Drivers of car transporters tie each wheel down with a 50 mm strap, often twice a day, in work gloves and in rain, frost and road salt. They need a ratchet strap buckle with its own hook. It has to tighten the strap by hand, hold it for the whole journey and let go without tools. It must stay shut under vibration, whether or not the strap is tight, because a loose handle can open a lashing on the road.

The buckle takes webbing 50 mm wide and up to 3 mm thick. Drivers pull the slack through first, so about one and a half turns are usually wound on. The hook goes over lashing rings of 18 mm bar to EN 12640. The buckle lies on the deck beside the wheel, under low bodywork. The lashing is sold to EN 12195-2.

Yearly volume is 100,000. The maker produces pressed and wire-formed hardware. It has no forge, and its dies cannot punch a web narrower than the sheet is thick.

| Target | Limit |
|---|---|
| Lashing capacity, without lasting set | 25 kN |
| Breaking force | at least 50 kN |
| Strap tension left by a 500 N pull on the handle, at one and a half turns | at least 2,500 N |
| Ring bar that the hook must seat on | 18 mm |
| Size when shut, hook laid out ahead | 240 × 110 × 65 mm |
| Mass with hook | at most 1.5 kg |
| Factory cost | at most 6 euros |

## Design

**What the strap and the hand ask for**

One and a half turns of doubled 3 mm webbing on a 22 mm spindle build up to a radius of 20 mm. The rated pull then turns the spindle with 25 kN × 20 mm = 500 N m. The hand supplies far less: 2,500 N of strap tension needs 50 N m, or 500 N on a 100 mm lever. Friction takes a share, so I place the grip 114 mm from the spindle. That gives 57 N m, or 2,850 N before losses.

So there are two load cases. The tightening parts see 57 N m. Everything that holds the strap sees 500 N m or 25 kN, and twice that before it breaks.

**Folding the handle over the hook**

The strap enters at one end and the hook leaves at the other. If the handle folded away from the hook, the grip would reach 123 mm one way and the hook 189 mm the other: 312 mm against a limit of 240. I fold it over the frame toward the hook instead. The shut buckle is then about 219 mm long. The grip's axis lies only 16 mm above the spindle's, which keeps the height at 54 mm.

The strap runs between two cheeks 54 mm apart. Wheels, handle plates and retaining pins stack up outside them, and the spindle that carries them is 94 mm long.

**Hard thin steel or soft thick steel**

The weakest section through each cheek's bolt eye is (24 − 12.4) × 3 = 35 mm². It carries 360 MPa at 25 kN and 720 MPa at 50 kN. Structural steel S355 breaks near 500 MPa, so the sheet would have to be half as thick again. The hook would need 21 mm bar in place of 14 mm for the same bending strength. Together these add about 0.6 kg and take the buckle past 1.5 kg.

I therefore use C45 sheet, 3 mm for the frame, and boron steel 23MnB4 for hook and spindle. These three are hardened to about 44 HRC. At that hardness, hydrogen from zinc plating can crack the steel, and baking lessens the risk but does not remove it. Hardened pieces and springs therefore get zinc flake on blasted steel, which brings in no hydrogen.

**A spindle that needs no milling**

A solid 22 mm bar would need a slot milled through it for the strap, 100,000 times a year. The cost aim rules that out. Two half-round bars, cropped from rolled wire, leave a 5 mm slot between them. Both are the same piece. Their edges are rounded to 2.5 and 1.5 mm, so a wheel cannot go on half a turn out of phase.

**Eleven teeth, four wheels**

The handle works from 27 to 138 degrees of opening. Eleven teeth give 32.7 degrees a click, so three clicks fit into those 111 degrees with 13 to spare.

Each side needs 6 mm of tooth width. The web between the wheel's two spindle openings is 4.7 mm, narrower than 6 mm sheet is thick, and the dies cannot punch that. Two 3 mm wheels a side solve it, and one die makes all four.

**Two pawls of different strength**

At the teeth, 22 mm out, 500 N m becomes 22.7 kN. The holding pawl carries this into slots in both cheeks. Each half bends with 11.4 kN × 4.8 mm = 55 N m on a section 15.9 mm wide. At 4.5 mm thick that is about 1,020 MPa; at 3 mm it would be 2,300 MPa, beyond any hardness we can use. The drive pawl passes only the hand's 2.6 kN and is 2.5 mm thick.

Both slide in straight slots and are pushed into the teeth by springs. The holding pawl has a compression spring round its tail, against a tab raised from the frame's floor. The drive pawl has a torsion spring in a window of the near handle plate.

**Staying shut, letting go**

The cheeks' rims do the latching, so no latch pieces are added. Shut, the drive pawl lies behind a lug on each cheek. A shoulder on each handle plate also stands 1.6 mm behind the holding pawl's wing, less than the pawl's bite, so vibration cannot shake it out while the handle stays shut.

A step on the rim ends the working stroke. To release, the fingers pull the bar of the drive pawl, which lifts it over the step and onto a land outside the teeth. The nose of each handle plate then pushes the holding pawl back. At 172 degrees the drive pawl drops into a notch and the spindle runs free.

**A hook without a forge**

One 14 mm bar is bent from tip to tip into two claws and an eye. Each claw bends with 12.5 kN × 16.25 mm = 203 N m, which makes 754 MPa in a straight bar. The tight curve raises that 1.48 times on the inside, and the pull itself adds 81 MPa: about 1,200 MPa, just under the yield of 1,250 MPa. A 12 mm bar would reach about 1,700 MPa and stay bent. The legs are long enough for the claws to lie on the deck under the shut grip, which clears the bar by 0.6 mm.
 The eye's base is welded along a sleeve, above and below, 39 mm each with a 5 mm throat: 25 kN / 390 mm² = 64 MPa on average. Beads across the neck join the two legs, because the eye would otherwise open under load. The lower bead stands only 0.3 mm proud, so that the ring can pass.

The sleeve, 22 mm outside, turns on a 12 mm shoulder bolt. Spread over the hook's base, the load makes a bending moment of 234 N m between the cheeks. The bolt alone would see 1,380 MPa; the sleeve takes it at about 250 MPa. The nut tightens on the bolt's shoulder, so it cannot pinch the sleeve.

**How the pieces are made**

- Frame, handle plates, wheels and pawls are stamped from C45 strip. Each keeps one thickness and has rounded corners. One handle-plate die serves both sides.
- Spindle halves are cropped and coined; cross rod, pins and bolt are cold headed.
- The grip tube is sawn and turned at the ends, and the polypropylene grip is moulded.
- Hook and sleeve are welded, then hardened, blasted and coated together.
- The two springs are coiled from 1.0 and 1.6 mm spring wire.
- The M10 lock nut to ISO 7040 is bought.
- Hardened pieces and springs are blasted and get 10 µm of zinc flake. Other steel pieces get 10 µm of zinc plating.

**Order of assembly**

The holding pawl goes into the frame off centre, takes its spring on the tail, then slides across until the tail enters the tab. The handle is built up separately: near plate, drive spring, drive pawl, rod, tube, grip and far plate, then riveted and flared. Wheels are laid against the cheeks and the handle is brought over them. The spindle halves are pushed through and pinned. Hook, bolt and nut come last.

**Check against the brief**

- **25 kN without lasting set: missed.** One spindle half reaches about 1,450 MPa when the slot lies across the pull. Yield at 44 HRC is near 1,250 MPa. Tooth roots and the ends of the cheeks' pawl slots are also expected to yield locally. The hook's 1,200 MPa is only 4% under an approximate yield, so it isn't shown to hold: its least hardness must be set, and a pull at 25 kN has to confirm it. Spindle halves, teeth and slot ends need more steel, still to be worked out, since a thicker spindle raises the torque.
- **50 kN breaking force: to be tested.** Estimates put collapse at about twice the rated load, which leaves no reserve. A fuller spindle raises the torque further. The holding pawl must be thicker too, and worked out with the teeth and slot ends for a full spindle before the test.
- **2,500 N tension: to be tested.** It is 2,850 N before friction and the pawl's drop-back. That can reach one tooth, or 11 mm of strap; the loss must be worked out first and may call for finer teeth. A spindle 1 mm larger in radius lowers the 2,850 N to 57 N m / 21 mm = 2,710 N, so the test needs the thicker spindle.
- **18 mm ring: met,** with an 18.5 mm throat. The margin is thin, so each hook is tried with an 18 mm pin. Thicker rails do not fit; a wider claw would bend sooner.
- **Staying shut under vibration: to be tested.** The lugs and the handle plates' shoulders are there for it.
- **Size: met,** about 219 × 94 × 54 mm against 240 × 110 × 65 mm.
- **Mass: to be checked.** It is about 1.41 kg as drawn. The steel still to be added must fit into the 0.09 kg left.
- **Cost: not costed.** The shared dies, rolled spindle halves and bent-bar hook serve it. Zinc flake may cost more than plating. The sum for 100,000 a year must be set against 6 euros before release.
- **Gloves and weather: to be tested,** with work gloves on the finger bar and salt spray on worn teeth. Plain polypropylene turns brittle in frost, so the grip needs an impact grade.
- **EN 12195-2: not shown** while 25 kN is missed; its tests and marking are still to be worked through.

Other weak spots remain. The ratchet must be kept oiled: dry, the release is estimated to take about three times the pull, and the pawls can wedge. Rain washes oil away, so this stays open: a dry lubricating coat or another tooth angle must cure it. The lower neck bead lies on the claw's stretched side and must be free of undercut.

The model that follows does not have the added steel yet in its spindle, holding pawl, teeth and slot ends. All of them hold up its release, because each decides whether a lashing stays whole on the road.

design.py (build123d, millimetres) builds the pieces and their assembly, and ends with product, the parts list, where each made piece names the folder of its shop programs. Its other words: bodies: what moves as one, the first standing still; joins: how the copies of a body hold; joints: a tree, each at 0 in the pose drawn; holds_by: the pair that keeps a setting, or hand, or load; lifted: off the floor for this move; stops: copies that meet at the end of a range; followers: pushed along until they touch; springs: their two ends; order: each copy with the way it comes from, and how far; show: about six seconds of the product at work; yearly: how many are made in a year; spec: the ratings, loads, sizes and flows of such a product; aside: pushed off its place meanwhile.

FILE: design.py
"""Ratchet tensioner for 50 mm webbing, with a bolted-on claw hook."""
from math import asin, cos, degrees, radians, sin, sqrt, tan

from build123d import *


OPEN, STROKE, RELEASE = 27, 138, 172
HOOK_UP, HOOK_SWING = 18.5, (-153, 51.5)
PLAY, SIDE_PLAY, CORNER, SLOT_CORNER = 0.2, 0.3, 1.25, 0.6
K = 0.43  # neutral fibre of a bend with a radius of 1.5 thicknesses

# Frame; points of a cheek are measured from the spindle's axis
FRAME_T, FRAME_BEND = 3, 4.5
INNER = 54  # takes 50 mm webbing to EN 12195-2
AXIS_Z, BOLT_AT, BOLT_HOLE, EYE_R = 28, (82.5, -12), 12.4, 12
RIM_R, LAND_R, NOTCH_R, NOTCH_W, HORN_R = 18.5, 27.5, 25, 3.2, 31  # what the drive pawl meets round the spindle
LUG_R, LUG_TO, RAMP_TO, RAMP_R = 25.5, 26, 51, 27  # the lug that latches the shut handle, and its lead-in
RIM_FROM, EYE_TO, BACK, WAIST, BLEND = 8, 106, (30, -0.5), (63, -4.5), 16  # upper edge
CHIN_X = -21  # lower edge before the spindle
FLOOR_TO, FLOOR_SWEEP, FLOOR_ROUND = 59, 3, 11
FLOOR_FROM, FLOOR_HOLE_D, FLOOR_HOLE_X = 13, 10, 26  # the floor starts clear of the wound strap, and has a hole
TAB_AT, TAB_W, TAB_TOP_W, TAB_TOP, TAB_R, RELIEF = 56.5, 20, 12, 7, 3, 4
TAIL_PLAY = 1.2  # above the tail: the loaded pawl tips and bows without bearing on the tab
BULGE_AT, BULGE_R, BULGE_H = 32.4, 9, 1.5  # lets the holding pawl's dimples through the slot while its tail passes the tab

# Spindle, pins and wheels
SPINDLE_D, SPINDLE_L, WEB_SLOT = 22, 94, 5
SPINDLE_EDGES = 2.5, 1.5  # unequal, so that no wheel goes on half a turn out of phase
POINT_AT, POINT_R = 3, 7.2  # the ends are coined to a 45 degree cone, as a lead-in: its axis and its small radius
PIN_D, PIN_HOLE, PIN_HEAD_D, PIN_HEAD_H = 3.5, 3.7, 4.8, 4
PIN_BEND, PIN_BEND_R, PIN_TAIL = 65, 3, 4.5
PIN_Y = 42
WHEEL_T, TEETH, TIP_R, ROOT_R, TOOTH_R = 3, 11, 24, 19, 0.8
TIP_LAND, BACK_R, CREST_R = 3.2, 26, 2.5
KEY_ANGLE, KEY_PLAY = 23, 0.15  # from a tooth to the pins; round each spindle half

# Holding pawl and its spring, along their ray from the spindle
HOLD_ANGLE, HOLD_T, HOLD_TIP, HOLD_WING, HOLD_SLOT = -15, 4.5, 20, 42.5, (14.8, 52)  # thick for the rated torque
WING_Y, TONGUE_Y, TAIL_W, TAIL_END = 40.5, 26, 7, 59
HOLD_SEAT = 44  # set back, so that the pawl is wide enough beside its tail
HOLD_LOBE, LOBE_Y, LOBE_R = 49, (14, 21), 4
HOLD_FRONT, HOLD_DIMPLE = 27.5, 35.5
DIMPLE_H = 1  # a dimple's top is wider than the sheet is thick by as much
SPRING_D, SPRING_WIRE, SPRING_COILS, SPRING_FREE = 11.5, 1, 3, 15

# Handle, as it lies when shut
PLATE_T, TOP, BOSS_R, HEEL, THROAT = 2.5, 25.5, 16, (44.5, -15), (70, 4.5)
NOSE, NOSE_R, CAM_END, CAM_R, CAM_BLEND = (-24.8, 4.5), 19, 226, 23, 6
LOCK_PLAY, LOCK_DEPTH = 1.6, 3.5
GRIP_AT, END_R, GRIP_D, GRIP_DRAFT = (113, 16), 9.5, 18.5, 0.5
TUBE_BORE, NECK_D, FLARE_D, FLARE_H = 7, 9, 11, 0.8
TUBE_D = 12  # inside the grip
ROD_AT, ROD_D, SPIGOT_D, RIVET_D, RIVET_H, PIP_H = (52.5, 7), 8, 6, 8.5, 1, 1.2

# Drive pawl and its spring, along their ray from the spindle; shut, the two rays lie just under one tooth apart
DRIVE_ANGLE, DRIVE_T, DRIVE_TIP = 17, 2.5, 21.1
DRIVE_WING, DRIVE_SLOT = 45, (15, 53)
DRIVE_FRONT, DRIVE_DIMPLES, CATCH_AT, CATCH_L, CATCH_W = 29, (28.5, 39.5), 33.5, 20, 3  # set back from the wound strap
WINDOW_AT, WINDOW_R, KNEE, ARM_Y, ARM_W, ARM_L = 43, 3, 48.5, 34, 6, 24.5
DRIVE_BEND, BAR_LIP, BAR_H, BAR_R = 3.8, 3, 3, 2
COIL_AT, COIL_IN, COIL_R, COIL_WIRE, COIL_PITCH, COIL_TURNS = 35.5, 1.2, 4.5, 1.6, 1.7, 2.5
POST_W, POST_TOP, SLIT_W, SLIT_DEPTH = 5.5, 3.8, 3, 8
LEG_L, LEG_R, LEG_UP, FOOT_BEND, FOOT_L, PRELOAD = 28, 3.2, 2, 128, 2, 19  # the spring's legs

# Bolt, sleeve and hook, along the hook's line from the bolt
BOLT_D, BOLT_PITCH, BOLT_L, BOLT_TIP, HEX_AF, HEAD_H = 10, 1.5, 74, 1, 16, 6.4
SHANK_D, UNDERCUT_D, UNDERCUT_L = 12, 7.7, 3  # the plain shank runs through both cheeks, and the nut is tightened on its shoulder
NUT_HEX, NUT_H, NUT_TURN = 8.4, 11.4, 40  # ISO 7040 M10
SLEEVE_D, SLEEVE_L = 22, 53.2
SLEEVE_BORE = 12.6
BAR_D, BASE_Y, EYE_BEND, SPREAD, NECK_BEND = 14, 19.5, 12, 48, 22
CLAW_GAP = 18.5  # seats on a lashing ring of 18 mm bar, EN 12640
CLAW_AT, CLAW_BEND, CLAW_TIP, TIP_CHAMFER = 82.5, 169, 13.7, 0.5  # far enough out to lie on the deck with the bar under the shut grip
LEG_GAP = 0.1  # between the legs, before they are welded
BEAD_AT, BEAD_L, BEAD_W, BEAD_ROOT, BEAD_R = 63.5, 15, 9, 1.5, 2  # the welds across the neck
NECK_CROWN, THROAT_CROWN = 1, 0.3  # how far they stand proud: the lower one lies flatter, so that the ring passes and seats
SEAM_TOES, SEAM_HOLLOW = (52, 100), 14  # the welds along the sleeve reach so far round sleeve and bar

# What follows from these
CHEEK_Y = INNER / 2 + FRAME_T
PLATE_Y = CHEEK_Y + 2 * (WHEEL_T + SIDE_PLAY)
FLOOR_Y = INNER / 2 - FRAME_BEND
BEND_Z = FRAME_T + FRAME_BEND
FOLD = radians(90) * (FRAME_BEND + K * FRAME_T)
RUN_OUT = FOLD + FRAME_T / 2  # in the flat, one radius leads from a cheek's lower edge to the floor's front edge
TAB_BEND = 90 + HOLD_ANGLE
TAB_X = (TAB_AT - FRAME_BEND - (BEND_Z - AXIS_Z) * sin(radians(HOLD_ANGLE))) / cos(radians(HOLD_ANGLE))
TAB_FOOT = Vector(TAB_X, BEND_Z - AXIS_Z).rotate(Axis.Z, -HOLD_ANGLE).Y
SPINDLE_TURN = HOLD_ANGLE + KEY_ANGLE
BEARING_D = SPINDLE_D + 2 * PLAY
COIL_TOP = -(DRIVE_T + COIL_WIRE + PLAY) / 2
COIL_Y = -PLATE_Y - PLATE_T / 2 + COIL_IN
BASE_X, CLAW_R = (SLEEVE_D + BAR_D) / 2, (CLAW_GAP + BAR_D) / 2
CLICK = 360 / TEETH
BOLT_THREAD = BOLT_L - 2 * CHEEK_Y - UNDERCUT_L
CATCH_X = CATCH_AT - (CATCH_W - COIL_WIRE) / 2
LEG_LEAN = degrees(asin((CATCH_X - COIL_AT + COIL_R) / (LEG_L + LEG_R)))
HOLD_DIMPLE_AT = [(HOLD_DIMPLE, side * (INNER - HOLD_T - 3 * DIMPLE_H) / 2) for side in (-1, 1)]
DRIVE_DIMPLE_AT = [(x, side * (2 * PLATE_Y - DRIVE_T - 3 * DIMPLE_H) / 2) for x in DRIVE_DIMPLES for side in (-1, 1)]


def ray(r, angle, side=0):
    """The point r along a ray from the origin, and side to the left of it."""
    return tuple(Vector(r, side).rotate(Axis.Z, angle))[:2]


def on_ray(angle, centre=(0, 0)):
    """x runs along a ray from the spindle's axis, or from another centre; y is across the product."""
    return Pos(centre[0], 0, AXIS_Z + centre[1]) * Rot(0, -angle, 0)


def round_off(points, radius):
    """Fillets the open sketch at its corners nearest to these points."""
    fillet([vertices().sort_by_distance(p)[0] for p in points], radius)


def both_sides(half):
    """An outline's corners from those on one side of the x axis."""
    return [(x, -y) for x, y in half] + half[::-1]


def spindle_section(play=0):
    with BuildSketch() as section:
        Circle(SPINDLE_D / 2 + play)
        split(bisect_by=Plane.YZ.offset(WEB_SLOT / 2 - play))
        for corner, radius in zip(vertices().sort_by(Axis.Y), SPINDLE_EDGES):
            round_off([corner], radius + play)
    return section.sketch


def run_out(part):
    """The x of the frame's front edge, so far through the fold from the floor (0) to the cheek (1)."""
    return FLOOR_FROM - RUN_OUT + sqrt(RUN_OUT**2 - (part * FOLD) ** 2)


def cheek_outline():
    step, notch, face = DRIVE_ANGLE + STROKE, DRIVE_ANGLE + RELEASE, (DRIVE_T + PLAY) / 2
    on = lambda r, angle, side: ray(sqrt(r * r - side * side), angle, side)
    foot = BEND_Z - AXIS_Z
    relief = foot + FRAME_T / 2
    shoulder, ramp = ray(RIM_R, RIM_FROM), ray(RIM_R, RAMP_TO)
    lug = [on(RIM_R, DRIVE_ANGLE, DRIVE_T / 2 + SIDE_PLAY), on(LUG_R, DRIVE_ANGLE, DRIVE_T / 2 + SIDE_PLAY), ray(LUG_R, LUG_TO)]
    stop = [on(RIM_R, step, face), on(LAND_R, step, face)]
    latch = [on(LAND_R, notch, face - NOTCH_W), ray(NOTCH_R, notch, face - NOTCH_W), ray(NOTCH_R, notch, face), on(HORN_R, notch, face)]
    chin = [(CHIN_X, relief), (FLOOR_FROM - RUN_OUT, relief)]
    root = [(run_out(1), foot), (FLOOR_TO, foot), (FLOOR_TO, relief)]
    eye = [(BOLT_AT[0] - sqrt(EYE_R**2 - (relief - BOLT_AT[1]) ** 2), relief), Vector(BOLT_AT) + ray(EYE_R, EYE_TO)]
    with BuildSketch() as cheek:
        with BuildLine():
            Polyline(shoulder, *lug)  # shut, the drive pawl lies behind this lug
            RadiusArc(lug[2], ramp, -RAMP_R)
            ThreePointArc(ramp, (0, RIM_R), stop[0])  # the drive pawl runs clear of this rim
            Line(*stop)
            RadiusArc(stop[1], latch[0], -LAND_R)  # and is held out of the teeth by this land
            Polyline(*latch, *chin)
            RadiusArc(chin[1], root[0], RUN_OUT)
            Polyline(*root, eye[0])
            ThreePointArc(eye[0], Vector(BOLT_AT) + (EYE_R, 0), eye[1])
            Polyline(eye[1], WAIST, BACK, shoulder)
        make_face()
        round_off([*lug[:2], *latch[:3]], 0.8)
        round_off([*stop, latch[3]], 1)
        round_off([shoulder, root[2]], CORNER)
        round_off([lug[2], ramp, eye[0]], 2 * CORNER)
        round_off([chin[0], WAIST, BACK], BLEND)
    return cheek.sketch


def cheek_holes():
    with BuildSketch() as holes:
        Circle(BEARING_D / 2)
        with Locations(BOLT_AT):
            Circle(BOLT_HOLE / 2)
        with BuildSketch(mode=Mode.PRIVATE) as slot:
            with Locations((BULGE_AT, HOLD_T / 2 + PLAY + BULGE_H - BULGE_R)):
                Circle(BULGE_R)
            split(bisect_by=Plane.XZ, keep=Keep.BOTTOM)
            with Locations((sum(HOLD_SLOT) / 2, 0)):
                SlotOverall(HOLD_SLOT[1] - HOLD_SLOT[0], HOLD_T + 2 * PLAY)
        add(slot.sketch.rotate(Axis.Z, HOLD_ANGLE))
    return holes.sketch


def floor_outline():
    root, side = TAB_X - RELIEF, TAB_W / 2
    half = [(FLOOR_FROM, FLOOR_Y), (FLOOR_TO, FLOOR_Y), (FLOOR_TO - FLOOR_SWEEP, side + RELIEF), (root, side + RELIEF), (root, side), (TAB_X, side)]
    with BuildSketch() as floor:
        Polygon(*both_sides(half), align=None)
        round_off(both_sides(half[2:3]), FLOOR_ROUND)
        round_off(both_sides(half[3:5]), 1.5)
        with Locations((FLOOR_HOLE_X, 0)):
            Circle(FLOOR_HOLE_D / 2, mode=Mode.SUBTRACT)
    return floor.sketch


def tab_outline():
    """The spring tab, upward along x from the middle of its slot."""
    half = [(TAB_FOOT, TAB_W / 2), (0, TAB_W / 2), (TAB_TOP, TAB_TOP_W / 2)]
    with BuildSketch() as tab:
        Polygon(*both_sides(half), align=None)
        round_off(both_sides(half[1:]), TAB_R)
        with Locations(((TAIL_PLAY - 2 * PLAY) / 2, 0)):
            RectangleRounded(HOLD_T + TAIL_PLAY + 2 * PLAY, TAIL_W + 2 * SIDE_PLAY, SLOT_CORNER, mode=Mode.SUBTRACT)
    return tab.sketch


def make_frame():
    cheek = cheek_outline() - cheek_holes()
    with BuildPart() as frame:
        with BuildSketch(Plane.XY.offset(BEND_Z)):
            with Locations((0, -CHEEK_Y)):
                Rectangle(FLOOR_TO, FRAME_T, align=Align.MIN)
        revolve(axis=Axis((0, -FLOOR_Y, BEND_Z), (1, 0, 0)), revolution_arc=90)
        for angle in range(0, 91, 15):  # the front edge runs out through the fold
            with BuildSketch(Plane(Pos(0, -FLOOR_Y, BEND_Z) * Rot(angle, 0, 0))):
                with Locations((run_out(1 - angle / 90), -FRAME_BEND - FRAME_T / 2)):
                    Rectangle(2 * FLOOR_FROM, 2 * FRAME_T, align=(Align.MAX, Align.CENTER))
        loft(mode=Mode.SUBTRACT)
        with BuildSketch(Plane.XZ.offset(INNER / 2)):
            with Locations((0, AXIS_Z)):
                add(cheek)
        extrude(amount=FRAME_T)
        mirror(about=Plane.XZ)
        extrude(floor_outline(), FRAME_T, dir=(0, 0, 1))
        with BuildSketch(Plane.YZ.offset(TAB_X)):
            Rectangle(TAB_W, FRAME_T, align=(Align.CENTER, Align.MIN))
        revolve(axis=Axis((TAB_X, 0, BEND_Z), (0, -1, 0)), revolution_arc=TAB_BEND)
        with BuildSketch(Plane(on_ray(HOLD_ANGLE) * Pos(TAB_AT, 0, 0) * Rot(0, 90, 180))):
            add(tab_outline())
        extrude(amount=FRAME_T)
    return frame.part


def make_handle_plate():
    edge, lock = HOLD_T / 2 + PLAY, HOLD_WING + LOCK_PLAY
    brow, cam = (NOSE[0], TOP), ray(BOSS_R, CAM_END)
    seat = [ray(sqrt(BOSS_R**2 - edge**2), HOLD_ANGLE, edge), ray(lock, HOLD_ANGLE, edge), ray(lock, HOLD_ANGLE, edge - LOCK_DEPTH)]
    with BuildPart() as plate:
        with BuildSketch():
            with BuildLine():
                end = CenterArc(GRIP_AT, END_R, -87, 177)
                Polyline(end @ 1, brow, NOSE)
                RadiusArc(NOSE, cam, -CAM_R)  # lifts the holding pawl
                ThreePointArc(cam, (0, -BOSS_R), seat[0])
                Polyline(*seat, HEEL, THROAT, end @ 0)  # shut, it lies on the holding pawl and locks it
            make_face()
            round_off([brow], NOSE_R)
            round_off([NOSE, cam], CAM_BLEND)
            round_off([*seat, HEEL, THROAT], CORNER)
        extrude(amount=PLATE_T)
        with BuildSketch(Plane.XY.rotated((0, 0, DRIVE_ANGLE))):  # pawl slot, and the post for the spring's coil
            with Locations((sum(DRIVE_SLOT) / 2, 0)):
                Rectangle(DRIVE_SLOT[1] - DRIVE_SLOT[0], DRIVE_T + 2 * PLAY)
            with Locations((COIL_AT, 0)):
                Rectangle(POST_W + 2 * SLIT_W, SLIT_DEPTH, align=(Align.CENTER, Align.MAX))
            with Locations((COIL_AT, -POST_TOP)):
                Rectangle(POST_W, SLIT_DEPTH, align=(Align.CENTER, Align.MAX), mode=Mode.SUBTRACT)
            fillet(vertices(), SLOT_CORNER)
        with BuildSketch():
            Circle(BEARING_D / 2)
            with Locations(ROD_AT):
                Circle((SPIGOT_D + PLAY) / 2)
            with Locations(GRIP_AT):
                Circle((NECK_D + PLAY) / 2)
        extrude(amount=PLATE_T, mode=Mode.SUBTRACT)
    return plate.part


def make_wheel():
    flank = (HOLD_T + PLAY) / 2
    tip, crest = ((sqrt(TIP_R**2 - side**2), side) for side in (flank, flank + TIP_LAND))
    tooth = [(HOLD_TIP, -HOLD_T / 2), (ROOT_R, flank), tip, crest]  # the holding pawl seats on the first corner
    teeth = [[ray(r, k * CLICK, side) for r, side in tooth] for k in range(TEETH)]
    key = spindle_section(KEY_PLAY)
    with BuildPart() as wheel:
        with BuildSketch():
            with BuildLine():
                for corners, following in zip(teeth, teeth[1:] + teeth[:1]):
                    Polyline(*corners)
                    RadiusArc(corners[-1], following[0], -BACK_R)
            make_face()
            round_off([corner for corners in teeth for corner in corners[1:3]], TOOTH_R)
            round_off([corner for corners in teeth for corner in corners[::3]], CREST_R)
            add([key, key.mirror(Plane.YZ)], rotation=KEY_ANGLE, mode=Mode.SUBTRACT)
        extrude(amount=WHEEL_T)
    return wheel.part


def spindle_points():
    """The outline that is turned about the cones' axis, to give both ends their lead-in."""
    end, reach = SPINDLE_L / 2, SPINDLE_D / 2
    return both_sides([(0, end), (POINT_R, end), (reach, end + POINT_R - reach)])


def make_spindle_half():
    with BuildPart() as half:
        with BuildSketch(Plane.XZ):
            add(spindle_section())
        extrude(amount=SPINDLE_L / 2, both=True)
        with BuildSketch(Plane.XY.shift_origin((POINT_AT, 0, 0))):
            Polygon(*spindle_points(), align=None)
        revolve(axis=Axis((POINT_AT, 0, 0), (0, 1, 0)), mode=Mode.INTERSECT)
        with BuildSketch(Plane.YZ):
            with GridLocations(2 * PIN_Y, 0, 2, 1):
                Circle(PIN_HOLE / 2)
        extrude(amount=SPINDLE_D, mode=Mode.SUBTRACT)
    return half.part


def make_pin():
    with BuildPart() as pin:
        with BuildLine(Plane.XZ) as line:
            shank = Line((0, 0), (0, -SPINDLE_D))
            bend = JernArc(shank @ 1, shank % 1, PIN_BEND_R, PIN_BEND)
            Line(bend @ 1, bend @ 1 + (bend % 1) * PIN_TAIL)
        with BuildSketch():
            Circle(PIN_D / 2)
        sweep(path=line.line)
        Cylinder(PIN_HEAD_D / 2, PIN_HEAD_H, align=(Align.CENTER, Align.CENTER, Align.MIN))
        fillet(faces().sort_by(Axis.Z)[-1].edges(), 0.5)
    return pin.part


def dimple(points, thickness):
    """Presses dimples into the open part, a sheet that lies about z = 0."""
    for z, mode in ((thickness / 2, Mode.ADD), (-thickness / 2, Mode.SUBTRACT)):
        with Locations(*[(x, y, z + DIMPLE_H / 2) for x, y in points]):
            Cone((thickness + 3 * DIMPLE_H) / 2, (thickness + DIMPLE_H) / 2, DIMPLE_H, mode=mode)


def holding_pawl_outline():
    half = [(HOLD_FRONT, TONGUE_Y), (HOLD_TIP, TONGUE_Y), (HOLD_TIP, WING_Y), (HOLD_WING, WING_Y), (HOLD_WING, TONGUE_Y), (HOLD_LOBE, LOBE_Y[1]),
            (HOLD_LOBE, LOBE_Y[0]), (HOLD_SEAT, SPRING_D / 2 + SPRING_WIRE), (HOLD_SEAT, TAIL_W / 2), (TAIL_END, TAIL_W / 2)]
    with BuildSketch() as pawl:
        Polygon(*both_sides(half), align=None)
        round_off(both_sides(half[5:7]), LOBE_R)
        round_off(both_sides(half[:5] + half[7:]), CORNER)
    return pawl.sketch


def make_holding_pawl():
    with BuildPart() as pawl:
        extrude(holding_pawl_outline(), HOLD_T / 2, both=True)
        dimple(HOLD_DIMPLE_AT, HOLD_T)
    return pawl.part


def drive_pawl_outline(end):
    """The drive pawl from its tongues to x = end, where its arms are cut off."""
    half = [(DRIVE_FRONT, TONGUE_Y), (DRIVE_TIP, TONGUE_Y), (DRIVE_TIP, WING_Y), (DRIVE_WING, WING_Y), (DRIVE_WING, ARM_Y),
            (end, ARM_Y), (end, ARM_Y - ARM_W), (WINDOW_AT, ARM_Y - ARM_W)]
    with BuildSketch() as pawl:
        Polygon(*both_sides(half), align=None)
        round_off(both_sides(half[1:5]), CORNER)
        round_off(both_sides([half[0], half[-1]]), WINDOW_R)
        with Locations((CATCH_AT, 0)):  # the spring hooks in here
            SlotOverall(CATCH_L, CATCH_W, rotation=90, mode=Mode.SUBTRACT)
    return pawl.sketch


def make_drive_pawl():
    middle = DRIVE_BEND + DRIVE_T / 2
    with BuildPart() as pawl:
        extrude(drive_pawl_outline(KNEE), DRIVE_T / 2, both=True)
        dimple(DRIVE_DIMPLE_AT, DRIVE_T)
        with BuildLine(Plane.XZ, mode=Mode.PRIVATE):
            knee = JernArc((KNEE, 0), (1, 0), middle, -DRIVE_ANGLE)
            arm = Line(knee @ 1, knee @ 1 + (knee % 1) * ARM_L)
            lip = Line(arm @ 1, arm @ 1 + (arm % 1) * BAR_LIP)
            turn = JernArc(lip @ 1, lip % 1, middle, 90)
            bar = Line(turn @ 1, turn @ 1 + (turn % 1) * BAR_H)
        with BuildSketch(Plane.YZ.offset(KNEE)):
            with GridLocations(2 * ARM_Y - ARM_W, 0, 2, 1):
                Rectangle(ARM_W, DRIVE_T)
        sweep(path=Wire([knee, arm]))
        with BuildSketch(Plane(arm @ 1, (0, 1, 0), arm % 1)):  # finger bar
            Rectangle(2 * ARM_Y, DRIVE_T)
        sweep(path=Wire([lip, turn, bar]))
        for at, y, radius in ((arm @ 1, ARM_Y - ARM_W, WINDOW_R), (bar @ 1, ARM_Y, BAR_R)):
            fillet([min(edges(), key=lambda e: (e.center() - at - Vector(0, side * y)).length) for side in (-1, 1)], radius)
    return pawl.part


def drive_spring_line():
    """From the foot, which bears inside the handle plate, round the coil to the hook in the pawl."""
    low = -COIL_TURNS * COIL_PITCH
    with BuildLine() as line:
        foot = JernArc((COIL_R, 0, low), (0, 1, 0), LEG_R, -FOOT_BEND)
        Line(foot @ 1, foot @ 1 + (foot % 1) * FOOT_L)
        Helix(COIL_PITCH, -low, COIL_R, (0, 0, low), lefthand=True)
        FilletPolyline((-COIL_R, 0, 0), (-COIL_R, LEG_L + LEG_R, 0), (-COIL_R, LEG_L + LEG_R, LEG_R + LEG_UP), radius=LEG_R)
    return line.wire()


def make_drive_spring():
    line = drive_spring_line()
    with BuildPart() as spring:
        with BuildSketch(Plane(line @ 0, z_dir=line % 0)):
            Circle(COIL_WIRE / 2)
        sweep(path=line, transition=Transition.TRANSFORMED)
    return spring.part

def make_holding_spring():
    with BuildPart() as spring:
        with BuildSketch():
            Circle(SPRING_D / 2)
            Circle(SPRING_D / 2 - SPRING_WIRE, mode=Mode.SUBTRACT)
        extrude(amount=TAB_AT - HOLD_SEAT)
    return spring.part


def make_cross_rod():
    with BuildPart() as rod:
        Cylinder(ROD_D / 2, 2 * PLATE_Y)
        Cylinder(SPIGOT_D / 2, 2 * (PLATE_Y + PLATE_T))
        with Locations(*[(0, 0, s * (PLATE_Y + PLATE_T + RIVET_H / 2)) for s in (-1, 1)]):
            Cylinder(RIVET_D / 2, RIVET_H)  # riveted over the plates
        ends = edges().group_by(Axis.Z)
        fillet(ends[0] + ends[-1], 0.6)
        Cylinder(SPIGOT_D / 2, 2 * (PLATE_Y + PLATE_T + RIVET_H + PIP_H))  # the hollow snap leaves a crown
        ends = edges().group_by(Axis.Z)
        fillet(ends[0] + ends[-1], 1)
    return rod.part

def make_grip_tube():
    with BuildPart() as tube:
        Cylinder(TUBE_D / 2, 2 * PLATE_Y)
        Cylinder(NECK_D / 2, 2 * (PLATE_Y + PLATE_T))
        with Locations(*[(0, 0, s * (PLATE_Y + PLATE_T + FLARE_H / 2)) for s in (-1, 1)]):
            Cylinder(FLARE_D / 2, FLARE_H)  # flared over the plates
        Hole(TUBE_BORE / 2)
        ends = edges().group_by(Axis.Z)
        fillet((ends[0] + ends[-1]).sort_by(SortBy.RADIUS)[:2], 1.6)
    return tube.part


def make_grip():
    half = PLATE_Y - PLAY
    draft = half * tan(radians(GRIP_DRAFT))
    with BuildPart() as grip:
        with BuildSketch(Plane.XZ):
            bore = (TUBE_D + PLAY) / 2
            Polygon((bore, 0), (bore + draft, -half), (GRIP_D / 2, -half), (GRIP_D / 2, half), (bore + draft, half), align=None)
            fillet(vertices().group_by(Axis.X)[-1], 0.8)
        revolve(axis=Axis.Z)
    return grip.part


def make_sleeve():
    with BuildPart() as sleeve:
        Cylinder(SLEEVE_D / 2, SLEEVE_L)
        Hole(SLEEVE_BORE / 2)
    return sleeve.part


def hook_line():
    """From the tip of one claw, round the eye, to the tip of the other."""
    leg_y = (BAR_D + LEG_GAP) / 2
    with BuildLine() as line:
        base = Line((BASE_X, -BASE_Y), (BASE_X, BASE_Y))
        eye = JernArc(base @ 1, base % 1, EYE_BEND, -90 - SPREAD)
        drop = (eye @ 1).Y - leg_y - NECK_BEND * (1 - cos(radians(SPREAD)))
        side = Line(eye @ 1, eye @ 1 + (eye % 1) * (drop / sin(radians(SPREAD))))
        neck = JernArc(side @ 1, side % 1, NECK_BEND, SPREAD)
        shank = Line(neck @ 1, (CLAW_AT, leg_y))
        across, down = ray(CLAW_R, 90 - CLAW_BEND)
        claw = TangentArc(shank @ 1, (CLAW_AT + across, leg_y, down - CLAW_R), tangent=(1, 0, 0))
        tip = Line(claw @ 1, claw @ 1 + (claw % 1) * CLAW_TIP)
        mirror([eye, side, neck, shank, claw, tip], Plane.XZ)
    return line.wire()


def make_hook():
    line = hook_line()
    with BuildPart() as hook:
        with BuildSketch(Plane(line @ 0, z_dir=line % 0)):
            Circle(BAR_D / 2)
        sweep(path=line)
        chamfer(faces().filter_by(GeomType.PLANE).edges(), TIP_CHAMFER)
    return hook.part


def neck_bead(crown):
    hook = make_hook()
    with BuildPart() as bead:
        with BuildSketch(Plane.XY.offset(BEAD_ROOT)):
            with Locations((BEAD_AT, 0)):
                SlotOverall(BEAD_L, BEAD_W)
        extrude(amount=BAR_D / 2 + crown - BEAD_ROOT)
        fillet(faces().sort_by(Axis.Z)[-1].edges(), BEAD_R)
        add(hook, mode=Mode.SUBTRACT)
    return bead.part


def make_neck_weld():
    return neck_bead(NECK_CROWN)


def make_throat_weld():
    return neck_bead(THROAT_CROWN)


def make_sleeve_weld():
    radii = SLEEVE_D / 2, BAR_D / 2
    toes = [Vector(x, 0) + ray(r, angle) for x, r, angle in zip((0, BASE_X), radii, SEAM_TOES)]
    with BuildPart() as seam:
        with BuildSketch(Plane.XZ):
            with BuildLine():
                Polyline(toes[0], (0, BEAD_ROOT), (BASE_X, BEAD_ROOT), toes[1])
                RadiusArc(*toes, -SEAM_HOLLOW)
            make_face()
            Circle(radii[0], mode=Mode.SUBTRACT)
            with Locations((BASE_X, 0)):
                Circle(radii[1], mode=Mode.SUBTRACT)
        extrude(amount=BASE_Y, both=True)
    return seam.part


def make_bolt():
    with BuildPart() as bolt:
        with BuildSketch():
            RegularPolygon(HEX_AF / 2, 6, major_radius=False)
        extrude(amount=HEAD_H)
        Cone(HEX_AF / 2 + 2 * HEAD_H, HEX_AF / 2, HEAD_H, align=(Align.CENTER, Align.CENTER, Align.MIN), mode=Mode.INTERSECT)
        Cylinder(SHANK_D / 2, 2 * CHEEK_Y, align=(Align.CENTER, Align.CENTER, Align.MAX))
        Cylinder(UNDERCUT_D / 2, BOLT_L, align=(Align.CENTER, Align.CENTER, Align.MAX))
        with Locations((0, 0, -BOLT_L)):
            Cylinder(BOLT_D / 2, BOLT_THREAD, align=(Align.CENTER, Align.CENTER, Align.MIN))
        chamfer(faces().sort_by(Axis.Z)[0].edges(), BOLT_TIP)
    return bolt.part


def make_nut():
    with BuildPart() as nut:  # M10 with a nylon insert
        with BuildSketch():
            RegularPolygon(HEX_AF / 2, 6, major_radius=False)
        extrude(amount=NUT_HEX)
        Cone(HEX_AF / 2 + 2 * NUT_HEX, HEX_AF / 2, NUT_HEX, align=(Align.CENTER, Align.CENTER, Align.MIN), mode=Mode.INTERSECT)
        Cylinder(HEX_AF / 2 - 0.2, NUT_H, align=(Align.CENTER, Align.CENTER, Align.MIN))
        fillet(faces().sort_by(Axis.Z)[-1].edges(), 1.2)
        with Locations((0, 0, NUT_H)):
            CounterBoreHole(BOLT_D / 2, BOLT_D / 2 + 1.2, 0.8)
    return nut.part


if __name__ == "__main__":
    upright = Rot(90, 0, 0)  # a piece's z points to the near side
    handle, spindle = on_ray(OPEN), on_ray(SPINDLE_TURN)
    hold, drive, anchor = on_ray(HOLD_ANGLE), on_ray(OPEN + DRIVE_ANGLE), on_ray(HOOK_UP, BOLT_AT)
    plate, wheel, half, pin = make_handle_plate(), make_wheel(), make_spindle_half(), make_pin()
    wheel_ys = [y + k * WHEEL_T for y in (SIDE_PLAY - PLATE_Y, CHEEK_Y + SIDE_PLAY) for k in (1, 2)]
    assembly = Compound(children=[
        Location() * make_frame(),  # Frame-1
        *[handle * Pos(0, y, 0) * upright * plate for y in (-PLATE_Y, PLATE_Y + PLATE_T)],  # Handle plate
        handle * upright * Pos(*ROD_AT) * make_cross_rod(),  # Cross rod-1
        handle * upright * Pos(*GRIP_AT) * make_grip_tube(),  # Grip tube-1
        handle * upright * Pos(*GRIP_AT) * make_grip(),  # Grip-1
        drive * make_drive_pawl(),  # Drive pawl-1
        drive * Pos(COIL_AT, COIL_Y, COIL_TOP) * Rot(0, 0, -LEG_LEAN) * make_drive_spring(),  # Drive spring-1
        hold * make_holding_pawl(),  # Holding pawl-1
        hold * Pos(HOLD_SEAT, 0, 0) * Rot(0, 90, 0) * make_holding_spring(),  # Holding spring-1
        *[hold * Pos(0, y, 0) * upright * wheel for y in wheel_ys],  # Wheel
        *[spindle * Rot(0, 0, turn) * half for turn in (0, 180)],  # Spindle half
        *[spindle * Pos(-SPINDLE_D / 2, y, 0) * Rot(0, -90, 0) * Rot(0, 0, 180) * pin for y in (-PIN_Y, PIN_Y)],  # Pin
        anchor * upright * make_sleeve(),  # Sleeve-1
        anchor * make_hook(),  # Hook-1
        anchor * make_neck_weld(),  # Neck weld-1
        anchor * Rot(180, 0, 0) * make_throat_weld(),  # Throat weld-1
        *[anchor * Rot(turn, 0, 0) * make_sleeve_weld() for turn in (0, 180)],  # Sleeve weld
        on_ray(0, BOLT_AT) * Pos(0, CHEEK_Y, 0) * Rot(-90, 0, 0) * make_bolt(),  # Bolt-1
        on_ray(NUT_TURN, BOLT_AT) * Pos(0, -CHEEK_Y, 0) * upright * make_nut(),  # Nut-1
    ])


def spot(angle, r, y=0, side=0):
    """A point of the product, r along a ray from the spindle."""
    return list((on_ray(angle) * Pos(r, y, side)).position)


def way(angle, length=1):
    return [length * cos(radians(angle)), 0, length * sin(radians(angle))]


def made(folder, material, finish="zinc steel", **more):
    return {"folder": folder, "material": material, "finish": finish, **more}


PULL = OPEN + DRIVE_ANGLE
AXIS, ANCHOR, ACROSS = [0, 0, AXIS_Z], [BOLT_AT[0], 0, AXIS_Z + BOLT_AT[1]], [0, -1, 0]
HOLD_STROKE, DRIVE_STROKE = HOLD_SLOT[1] - HOLD_WING - CORNER, DRIVE_SLOT[1] - DRIVE_WING
WHEELS = ["Wheel-1", "Wheel-2", "Wheel-3", "Wheel-4"]
CLAW_SEAT = (on_ray(HOOK_UP, BOLT_AT) * Pos(CLAW_AT + CLAW_R - BAR_D / 2, 0, -CLAW_R)).position
OFF_CENTRE = [way(HOLD_ANGLE, BULGE_AT - HOLD_DIMPLE), [0, -16, 0]]  # the holding pawl, with its dimples in line with the bulge and its tail beside the tab
SEAMS = ["Sleeve weld-1", "Sleeve weld-2"]
FILLER = {"bought": "MIG wire ISO 14341 G3Si1, laid as a bead", "finish": "zinc steel", "material": "steel", "grams": 5}
product = {
    "name": "Ratchet tensioner with claw hook",
    "yearly": 100000,
    "pieces": {
        "Frame": made("frame", "steel C45"),
        "Handle plate": made("handle_plate", "steel C45"),
        "Cross rod": made("cross_rod", "cold-heading steel C10C", set=True),
        "Grip tube": made("grip_tube", "mild steel S235", set=True),
        "Grip": made("grip", "PP", "black plastic"),
        "Drive pawl": made("drive_pawl", "steel C45"),
        "Drive spring": made("drive_spring", "spring steel", flexible=True),
        "Holding pawl": made("holding_pawl", "steel C45"),
        "Holding spring": made("holding_spring", "spring steel"),
        "Wheel": made("wheel", "steel C45"),
        "Spindle half": made("spindle_half", "bolt steel 23MnB4"),
        "Pin": made("pin", "cold-heading steel C10C", set=True),
        "Sleeve": made("sleeve", "structural steel S355"),
        "Hook": made("hook", "bolt steel 23MnB4"),
        "Neck weld": {**FILLER, "grams": 3.5},
        "Throat weld": {**FILLER, "grams": 3},
        "Sleeve weld": FILLER,
        "Bolt": made("bolt", "bolt steel 23MnB4", threads=[{"male": True, "d": BOLT_D, "pitch": BOLT_PITCH, "from": [0, 0, BOLT_THREAD - BOLT_L], "to": [0, 0, -BOLT_L]}]),
        "Nut": {"bought": "nylon-insert lock nut ISO 7040 M10, class 8", "finish": "zinc steel", "material": "steel", "grams": 11,
                "threads": [{"male": False, "d": BOLT_D, "pitch": BOLT_PITCH, "from": [0, 0, 0], "to": [0, 0, NUT_HEX]}]},
    },
    "bodies": {
        "frame": ["Frame-1", "Holding spring-1", "Bolt-1", "Nut-1"],  # the bolt's shoulder keeps the nut from pinching the sleeve
        "handle": ["Handle plate-1", "Handle plate-2", "Cross rod-1", "Grip tube-1", "Grip-1", "Drive spring-1"],  # the grip can roll on its tube
        "spindle": ["Spindle half-1", "Spindle half-2", "Pin-1", "Pin-2", *WHEELS],
        "drive pawl": ["Drive pawl-1"],
        "holding pawl": ["Holding pawl-1"],
        "hook": ["Sleeve-1", "Hook-1", "Neck weld-1", "Throat weld-1", *SEAMS],
    },
    "joins": [
        *[[tie, f"Handle plate-{n}", "stake"] for tie in ("Cross rod-1", "Grip tube-1") for n in (1, 2)],
        *[[pin, "Spindle half-1", "stake"] for pin in ("Pin-1", "Pin-2")],  # loose through both halves, kept by head and bent tail
        ["Hook-1", "Sleeve-1", "weld"],  # MIG, above and below, 39 long with a throat of 5
        *[[seam, piece, "weld"] for seam in SEAMS for piece in ("Sleeve-1", "Hook-1")],
        ["Neck weld-1", "Hook-1", "weld"],  # MIG; closes the eye, which would open under load without it
        ["Throat weld-1", "Hook-1", "weld"],  # MIG, under the neck, where the loaded claws twist the legs apart
    ],
    "joints": [
        {"name": "handle", "type": "hinge", "on": "frame", "moves": "handle", "at": AXIS, "axis": ACROSS, "range": [-OPEN, RELEASE - OPEN], "holds_by": ["Drive pawl-1", "Frame-1"]},
        {"name": "spindle", "type": "hinge", "on": "frame", "moves": "spindle", "at": AXIS, "axis": ACROSS, "holds_by": ["Holding pawl-1", "Wheel-1"]},
        {"name": "drive pawl", "type": "slide", "on": "handle", "moves": "drive pawl", "at": spot(PULL, DRIVE_TIP), "axis": way(PULL), "range": [RIM_R - DRIVE_TIP, DRIVE_STROKE]},
        {"name": "holding pawl", "type": "slide", "on": "frame", "moves": "holding pawl", "at": spot(HOLD_ANGLE, HOLD_TIP), "axis": way(HOLD_ANGLE), "range": [-PLAY, HOLD_STROKE]},
        {"name": "hook", "type": "hinge", "on": "frame", "moves": "hook", "at": ANCHOR, "axis": ACROSS, "range": HOOK_SWING, "lifted": True, "holds_by": "load"},
    ],
    "stops": [  # the working stroke also ends at STROKE, on the cheeks' steps, unless the finger bar is pulled
        {"joint": "handle", "at": -OPEN, "between": ["Handle plate-1", "Holding pawl-1"]},
        {"joint": "handle", "at": RELEASE - OPEN, "between": ["Drive pawl-1", "Frame-1"]},
        {"joint": "hook", "at": HOOK_SWING[0], "between": ["Hook-1", "Frame-1"]},
        {"joint": "hook", "at": HOOK_SWING[1], "between": ["Hook-1", "Grip-1"]},
    ],
    "followers": [  # past lugs, teeth and steps on the way to release, it is the fingers that lift the drive pawl
        {"joint": "drive pawl", "between": ["Drive pawl-1", *WHEELS, "Frame-1"], "toward": -1},
        {"joint": "holding pawl", "between": ["Holding pawl-1", *WHEELS, "Handle plate-1", "Handle plate-2"], "toward": -1, "runs_on": HOLD_STROKE},  # until a tooth or the cam stops it
    ],
    "springs": [
        {"copy": "Holding spring-1", "from": ["frame", spot(HOLD_ANGLE, TAB_AT)], "to": ["holding pawl", spot(HOLD_ANGLE, HOLD_SEAT)]},
        {"copy": "Drive spring-1", "from": ["handle", spot(PULL, COIL_AT + 11.3, COIL_WIRE / 2 - PLATE_Y, COIL_TOP - COIL_TURNS * COIL_PITCH)],
         "to": ["drive pawl", spot(PULL, CATCH_X, COIL_Y + LEG_L + LEG_R)]},
    ],
    "order": [
        {"put": ["Frame-1"]},
        {"put": ["Holding pawl-1"], "path": [*OFF_CENTRE, way(HOLD_ANGLE, -6), [0, -21, 0], way(HOLD_ANGLE, 6), [0, -40, 0]]},  # zigzag through the near slot
        # The spring goes on the tail while the pawl is still off centre, and the two make their last two moves together
        {"put": ["Holding spring-1"], "path": [*OFF_CENTRE, way(HOLD_ANGLE, 16), [0, 0, 30]]},
        # A nest holds the wheels, and a split pilot goes through the stack; the spindle's halves push it out
        {"put": ["Wheel-2", "Wheel-3"], "from": way(180), "travel": 60, "aside": {"Holding pawl-1": way(HOLD_ANGLE, 6)}},
        {"put": ["Wheel-1", "Wheel-4"], "from": way(180), "travel": 60, "aside": {"Holding pawl-1": way(HOLD_ANGLE, 6)}},
        {"group": "handle", "steps": [
            {"put": ["Handle plate-1"]},
            {"put": ["Drive spring-1"], "path": [way(PULL + 90, 3.2), [0, 20, 0]]},
            {"put": ["Drive pawl-1"], "from": [0, 1, 0], "travel": 50},
            {"put": ["Cross rod-1", "Grip tube-1"], "from": [0, 1, 0], "travel": 20},
            {"put": ["Grip-1"], "from": [0, 1, 0], "travel": 80},
            {"put": ["Handle plate-2"], "from": [0, 1, 0], "travel": 20},
        ]},
        {"put": ["@handle"], "from": way(PULL + 10), "travel": 70},  # with the finger bar pulled back
        {"put": ["Spindle half-1", "Spindle half-2"], "from": ACROSS, "travel": 100},
        {"put": ["Pin-1", "Pin-2"], "from": way(SPINDLE_TURN + 180), "travel": 40},
        {"group": "hook", "steps": [
            {"put": ["Sleeve-1"]},
            {"put": ["Hook-1"], "from": way(HOOK_UP), "travel": 20},
            *[{"put": [seam], "from": way(HOOK_UP + side), "travel": 10} for seam, side in zip(SEAMS, (90, -90))],
            {"put": ["Neck weld-1"], "from": way(HOOK_UP + 90), "travel": 10},
            {"put": ["Throat weld-1"], "from": way(HOOK_UP - 135), "travel": 45},  # from the eye's side, past the claw's tip
        ]},
        {"put": ["@hook"], "from": way(HOOK_UP), "travel": 40},
        {"put": ["Bolt-1"], "from": [0, 1, 0], "travel": 80},
        {"put": ["Nut-1"], "from": ACROSS, "travel": 20},
    ],
    "show": [
        {"move": {"handle": 3 * CLICK + 11, "spindle": 3 * CLICK + 2}, "seconds": 1},
        {"move": {"handle": 0, "spindle": 3 * CLICK}, "seconds": 0.8},
        {"move": {"handle": 3 * CLICK + 11, "spindle": 6 * CLICK + 2}, "seconds": 1},
        {"move": {"handle": -OPEN, "spindle": 6 * CLICK}, "seconds": 0.9},
        {"move": {"handle": RELEASE - OPEN}, "seconds": 1.2},
        {"move": {"spindle": 0}, "seconds": 0.8},
        {"move": {"handle": 0}, "seconds": 0.8},
    ],
    "spec": {
        "grams": 1410,
        "loads": [  # lashing capacity 2500 daN, on a strap wound to a radius of 20; hand force 50 daN
            {"on": "Spindle half-1", "newtons": 25000, "way": [-BOLT_AT[0], 0, -BOLT_AT[1]], "at": AXIS},  # the strap wraps both halves
            {"on": "Hook-1", "newtons": 25000, "way": list(CLAW_SEAT - Vector(ANCHOR)), "at": list(CLAW_SEAT)},
            {"joint": "spindle", "newton_metres": 500},
            {"joint": "handle", "newtons": 500},
        ],
    },
}
